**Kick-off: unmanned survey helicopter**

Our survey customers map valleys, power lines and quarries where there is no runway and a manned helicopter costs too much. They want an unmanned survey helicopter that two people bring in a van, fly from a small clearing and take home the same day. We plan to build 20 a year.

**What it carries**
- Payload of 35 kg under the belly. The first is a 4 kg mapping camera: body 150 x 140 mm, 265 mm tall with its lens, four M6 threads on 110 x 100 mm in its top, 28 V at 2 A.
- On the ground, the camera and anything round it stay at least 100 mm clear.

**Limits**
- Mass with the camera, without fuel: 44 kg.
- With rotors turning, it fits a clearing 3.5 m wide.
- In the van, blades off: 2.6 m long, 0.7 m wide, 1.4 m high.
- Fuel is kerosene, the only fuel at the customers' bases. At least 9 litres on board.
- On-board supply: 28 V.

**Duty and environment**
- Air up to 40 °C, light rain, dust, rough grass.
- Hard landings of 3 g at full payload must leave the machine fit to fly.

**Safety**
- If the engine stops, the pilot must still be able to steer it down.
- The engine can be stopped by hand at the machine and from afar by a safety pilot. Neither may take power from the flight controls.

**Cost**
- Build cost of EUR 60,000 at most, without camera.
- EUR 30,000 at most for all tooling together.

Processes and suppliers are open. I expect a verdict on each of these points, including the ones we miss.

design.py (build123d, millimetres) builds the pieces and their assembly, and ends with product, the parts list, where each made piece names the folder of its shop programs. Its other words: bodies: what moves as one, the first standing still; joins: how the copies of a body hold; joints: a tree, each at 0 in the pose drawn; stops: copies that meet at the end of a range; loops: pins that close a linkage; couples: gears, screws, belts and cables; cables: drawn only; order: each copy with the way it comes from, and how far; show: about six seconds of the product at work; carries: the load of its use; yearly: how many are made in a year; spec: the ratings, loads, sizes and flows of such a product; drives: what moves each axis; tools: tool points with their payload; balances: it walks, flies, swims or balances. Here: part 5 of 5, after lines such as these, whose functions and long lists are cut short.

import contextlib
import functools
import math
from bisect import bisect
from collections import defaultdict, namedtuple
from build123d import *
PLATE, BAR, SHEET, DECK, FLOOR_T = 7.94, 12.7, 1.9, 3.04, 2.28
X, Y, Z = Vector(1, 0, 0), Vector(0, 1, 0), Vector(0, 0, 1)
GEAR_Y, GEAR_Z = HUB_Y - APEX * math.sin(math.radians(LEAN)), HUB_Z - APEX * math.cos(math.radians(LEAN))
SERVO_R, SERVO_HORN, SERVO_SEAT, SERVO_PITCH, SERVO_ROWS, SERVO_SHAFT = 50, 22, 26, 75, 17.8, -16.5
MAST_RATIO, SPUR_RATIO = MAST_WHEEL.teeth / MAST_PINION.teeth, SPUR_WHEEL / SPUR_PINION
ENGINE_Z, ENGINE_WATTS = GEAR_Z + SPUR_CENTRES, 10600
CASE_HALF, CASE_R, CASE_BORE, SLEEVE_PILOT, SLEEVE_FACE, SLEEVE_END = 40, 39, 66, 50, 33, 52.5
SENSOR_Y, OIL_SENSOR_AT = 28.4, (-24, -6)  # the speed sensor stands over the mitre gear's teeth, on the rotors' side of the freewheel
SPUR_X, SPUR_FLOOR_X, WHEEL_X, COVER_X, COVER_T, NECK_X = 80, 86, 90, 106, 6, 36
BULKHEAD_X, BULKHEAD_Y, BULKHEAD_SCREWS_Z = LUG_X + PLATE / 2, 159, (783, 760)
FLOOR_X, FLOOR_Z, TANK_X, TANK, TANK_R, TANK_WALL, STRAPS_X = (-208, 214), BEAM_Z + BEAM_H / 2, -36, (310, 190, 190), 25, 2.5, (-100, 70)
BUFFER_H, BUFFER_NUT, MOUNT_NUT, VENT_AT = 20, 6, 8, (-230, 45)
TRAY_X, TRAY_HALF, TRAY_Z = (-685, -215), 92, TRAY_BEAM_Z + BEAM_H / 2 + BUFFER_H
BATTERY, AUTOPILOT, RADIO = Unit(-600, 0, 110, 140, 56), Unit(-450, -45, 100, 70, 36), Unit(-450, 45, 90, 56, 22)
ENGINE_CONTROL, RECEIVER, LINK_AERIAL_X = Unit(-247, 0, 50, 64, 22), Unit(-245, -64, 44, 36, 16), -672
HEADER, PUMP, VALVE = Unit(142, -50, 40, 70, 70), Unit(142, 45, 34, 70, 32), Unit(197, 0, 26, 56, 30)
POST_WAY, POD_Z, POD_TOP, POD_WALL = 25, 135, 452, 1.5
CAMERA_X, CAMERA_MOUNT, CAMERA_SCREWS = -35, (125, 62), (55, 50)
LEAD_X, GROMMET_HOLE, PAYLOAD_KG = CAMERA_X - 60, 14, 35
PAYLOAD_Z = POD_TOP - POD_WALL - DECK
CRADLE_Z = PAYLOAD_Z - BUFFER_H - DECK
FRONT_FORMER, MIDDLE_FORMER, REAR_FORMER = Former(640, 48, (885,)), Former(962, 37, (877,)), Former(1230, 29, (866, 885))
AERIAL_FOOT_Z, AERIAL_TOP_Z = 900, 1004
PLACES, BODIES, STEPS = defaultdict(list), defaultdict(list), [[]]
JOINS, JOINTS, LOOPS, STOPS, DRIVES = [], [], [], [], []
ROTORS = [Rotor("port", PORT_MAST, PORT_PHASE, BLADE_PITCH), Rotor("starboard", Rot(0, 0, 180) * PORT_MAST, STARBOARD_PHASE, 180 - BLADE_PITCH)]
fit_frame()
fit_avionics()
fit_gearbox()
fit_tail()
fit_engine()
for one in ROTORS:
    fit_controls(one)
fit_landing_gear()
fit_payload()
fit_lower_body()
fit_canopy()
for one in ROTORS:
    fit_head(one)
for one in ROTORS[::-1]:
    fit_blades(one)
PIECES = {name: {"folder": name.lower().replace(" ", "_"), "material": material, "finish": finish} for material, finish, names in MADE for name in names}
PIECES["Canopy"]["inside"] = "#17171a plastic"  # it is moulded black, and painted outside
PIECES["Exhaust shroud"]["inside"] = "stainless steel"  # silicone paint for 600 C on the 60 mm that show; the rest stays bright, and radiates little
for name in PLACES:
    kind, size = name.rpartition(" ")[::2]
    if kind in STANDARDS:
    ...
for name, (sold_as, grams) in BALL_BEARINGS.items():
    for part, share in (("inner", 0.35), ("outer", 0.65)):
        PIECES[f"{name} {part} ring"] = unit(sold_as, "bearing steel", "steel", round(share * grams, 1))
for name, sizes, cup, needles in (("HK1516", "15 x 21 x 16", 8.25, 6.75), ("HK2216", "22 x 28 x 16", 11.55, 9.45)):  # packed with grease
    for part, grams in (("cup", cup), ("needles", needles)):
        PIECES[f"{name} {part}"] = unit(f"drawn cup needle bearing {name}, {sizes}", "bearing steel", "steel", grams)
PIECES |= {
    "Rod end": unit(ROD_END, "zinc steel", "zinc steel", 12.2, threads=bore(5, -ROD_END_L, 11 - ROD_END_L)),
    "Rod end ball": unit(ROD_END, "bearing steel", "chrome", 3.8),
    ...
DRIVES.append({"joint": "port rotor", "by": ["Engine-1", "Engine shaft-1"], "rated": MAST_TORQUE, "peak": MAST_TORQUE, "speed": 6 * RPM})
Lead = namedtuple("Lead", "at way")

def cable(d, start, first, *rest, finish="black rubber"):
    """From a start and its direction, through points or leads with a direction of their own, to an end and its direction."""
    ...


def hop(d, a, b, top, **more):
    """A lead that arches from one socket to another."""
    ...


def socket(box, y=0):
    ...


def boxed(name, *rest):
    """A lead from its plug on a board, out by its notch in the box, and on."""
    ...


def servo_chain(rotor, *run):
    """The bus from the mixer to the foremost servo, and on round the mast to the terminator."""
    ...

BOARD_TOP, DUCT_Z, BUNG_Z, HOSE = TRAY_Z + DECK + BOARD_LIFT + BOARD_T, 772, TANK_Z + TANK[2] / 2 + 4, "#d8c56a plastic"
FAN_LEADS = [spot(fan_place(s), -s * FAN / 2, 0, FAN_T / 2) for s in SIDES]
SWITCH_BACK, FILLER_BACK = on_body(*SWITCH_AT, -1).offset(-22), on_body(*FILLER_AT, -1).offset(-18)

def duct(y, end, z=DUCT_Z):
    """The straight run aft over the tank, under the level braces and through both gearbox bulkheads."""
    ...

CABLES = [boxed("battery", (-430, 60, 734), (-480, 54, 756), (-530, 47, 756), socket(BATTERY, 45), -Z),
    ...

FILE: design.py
          boxed("avionics", (-410, 26, 729), (-414, -4, 731), socket(AUTOPILOT, 24), -Z), boxed("autopilot", (-404, -50, 725), socket(AUTOPILOT, -14), -Z),
          hop(3, socket(AUTOPILOT, 14), socket(RADIO), 748), hop(3, socket(AUTOPILOT, 4), socket(ENGINE_CONTROL, -22), 770), hop(3, socket(AUTOPILOT, -29), socket(RECEIVER, -10), 765),
          cable(3, socket(RADIO, -15), Z, (-430, 25, 731), (-560, 20, 748), (-660, 20, 742), Lead((-700, 10, 690), -Z), Lead((-700, 0, 655), -Z), Lead((-686, 0, 641), X),
                (LINK_AERIAL_X, 0, TRAY_Z + DECK - 8), Z),
          *(cable(3, socket(AUTOPILOT, port), Z, (-385, -62 + port / 2, 758), (-240, y - 10, 800), (-140, y, 840), Lead((-SPUR_X, 0.9 * y, GEAR_Z + z), X), (-CASE_R - length, y, GEAR_Z + z), X)
            for port, y, z, length in ((-19, SENSOR_Y, 0, 16), (-24, *OIL_SENSOR_AT, 12))),
          cable(3, socket(AUTOPILOT, -5), Z, (-375, -50, 762), (-260, -30, DUCT_Z), *duct(-25, 120), (200, -25, 764), (322, -25, 764), (350, -27, 785), (420, -35, 850), (540, -20, 890),
                (640, 0, 905), (880, 0, 908), (MIDDLE_FORMER.x - 4, 0, AERIAL_FOOT_Z + 8), X),
          cable(6, socket(ENGINE_CONTROL, 10), Z, (-229, 18, 745), *duct(25, 120), (200, 27, 763), (322, 27, 763), (350, 30, 785), (400, 45, 850), (455, 55, 915), (470, 18, ENGINE_Z), -Y),
          *(cable(3, socket(ENGINE_CONTROL, y), Z, (-228, y + 8, 728), (-218, 42 + y, 748), *duct(47 + y, 105, DUCT_Z - 2), *run, socket(box, end), -Z)
            for y, box, end, run in ((-5, PUMP, 22, [(140, 56, 735)]), (-11, VALVE, 18, [(150, 30, 752), (190, 20, 712)]))),
          boxed("camera", (-260, 14, 726), (-222, 3, 712), Lead((-209.5, 6, 675), -Z), Lead((-209.5, 14, 640), -Z), (-212, 18, 600), (-219, 20, 545), (-195, 15, 515), (-118, 3, 518),
                (LEAD_X, 0, 497), (LEAD_X, 0, 480), (LEAD_X, 0, POD_TOP), (LEAD_X, 0, CRADLE_Z), -Z),
          boxed("stop", (-272, -8, 730), (-240, -46, 718), socket(RECEIVER, 10), -Z),
          cable(3, SWITCH_BACK.origin, -SWITCH_BACK.z_dir, (-375, -68, 594), (-245, -66, 610), Lead((-209.5, -62, 650), Z), Lead((-209.5, -63, 695), Z), Lead((-221, -64, 707), -X), socket(RECEIVER), -Z),
          boxed("fans", (-265, -10, 745), (-215, 0, 800), (-135, 40, 832), FAN_LEADS[1], Y), cable(3, FAN_LEADS[1], -Y, Lead((FAN_LEADS[0][0], 0, 812), -Y), FAN_LEADS[0], -Y),
          *servo_chain(ROTORS[0], (-270, -62, 745), (-200, -72, 815), (-140, -80, 885)),
          *servo_chain(ROTORS[1], (-272, -24, 748), (-205, 70, 822), (-140, 160, 880)),
          cable(4, FILLER_BACK.origin, -FILLER_BACK.z_dir, (-335, -75, 600), (-245, -45, 605), Lead((-209.5, -35, 645), Z), Lead((-209.5, -28, 715), Z), (-192, -18, 742), (-150, -6, BUNG_Z + 1), (-110, 0, BUNG_Z),
                (-BULKHEAD_X, 0, BUNG_Z), (TANK_X - 17, 0, BUNG_Z), X, finish=HOSE),
          cable(4, (TANK_X, 17, BUNG_Z), Y, (TANK_X - 10, 42, BUNG_Z), (-BULKHEAD_X, 52, BUNG_Z), (-115, 52, BUNG_Z + 2), (-150, 52, BUNG_Z + 1), (-192, 52, 745), Lead((-209.5, 52, 720), -Z), Lead((-209.5, 50, 640), -Z),
                (-218, 47, 590), (*VENT_AT, 530), (*VENT_AT, 496), -Z, finish=HOSE),
          cable(4, (TANK_X + 17, 0, BUNG_Z), X, (35, -5, BUNG_Z), (BULKHEAD_X, -16, BUNG_Z), (100, -27, BUNG_Z), (130, -48, 730), (148, -64, 690), socket(HEADER, -18), -Z, finish=HOSE),
          hop(4, socket(HEADER, 15), socket(PUMP), 665, finish=HOSE), hop(4, socket(PUMP, -20), socket(VALVE), 618, finish=HOSE),
          cable(4, socket(VALVE, -18), Z, (215, -14, 700), (255, -8, 780), (322, -6, 805), (360, -22, 835), (375, -22, ENGINE_Z - 49.3), (0, 0.4, 0.9), finish=HOSE)]


# The airframe follows pitch and roll, but not the opposed tilt that yaws it, which the rigid heads take as bending: the mixer limits that to 2 degrees of pitch.
YAW_LIMIT = 2


def flight(turns, collective, pitch=0, roll=0, yaw=0):
    """The rotors turn on while the servos lower and tilt both swashplates, in mm at the pushrods. A lower swashplate gives more pitch."""
    move = {"port rotor": 360 * turns}
    for rotor, s in zip(ROTORS, (1, -1)):
        for k, rise in enumerate((s * pitch + yaw, s * roll, -s * pitch - yaw, -s * roll), 1):
            move[f"{rotor.side} servo {k}"] = round(math.degrees(math.asin((rise - collective) / SERVO_HORN)), 2)
    return {"move": move, "seconds": 0.75, "steady": True}


product = {
    "name": "Unmanned survey helicopter with intermeshing rotors",
    "yearly": 20,
    "pieces": PIECES,
    "bodies": {"frame": BODIES["frame"], **BODIES},
    "joins": JOINS,
    "joints": JOINTS,
    "stops": STOPS,
    "loops": LOOPS,
    "couples": [{"follows": "cross shaft", "drive": "port rotor", "ratio": -MAST_RATIO, "between": ["Mast pinion-1", "Mast wheel-1"]},
                {"follows": "starboard rotor", "drive": "cross shaft", "ratio": 1 / MAST_RATIO, "between": ["Mast wheel-2", "Mast pinion-2"]},
                {"follows": "input shaft", "drive": "cross shaft", "ratio": -1, "between": ["Mitre gear-2", "Mitre gear-1"]},
                {"follows": "engine shaft", "drive": "input shaft", "ratio": -SPUR_RATIO, "between": ["Pinion shaft-1", "Spur wheel-1"]}],
    "drives": DRIVES,
    "tools": [{"on": "Payload plate-1", "at": [CAMERA_X, 0, PAYLOAD_Z], "payload_kg": PAYLOAD_KG}],
    "carries": [{"on": ["Camera cradle-1"], "newtons": round(9.81 * PAYLOAD_KG)}],
    "balances": True,
    "cables": CABLES,
    "order": STEPS[0],
    "show": [flight(0.25, -5), flight(0.5, 5.5), flight(0.75, 3, pitch=6), flight(1, 2, roll=4), flight(1.25, 2, yaw=-YAW_LIMIT), flight(1.5, 0)],
    "spec": {"grams": 44000, "volts": 28},
}
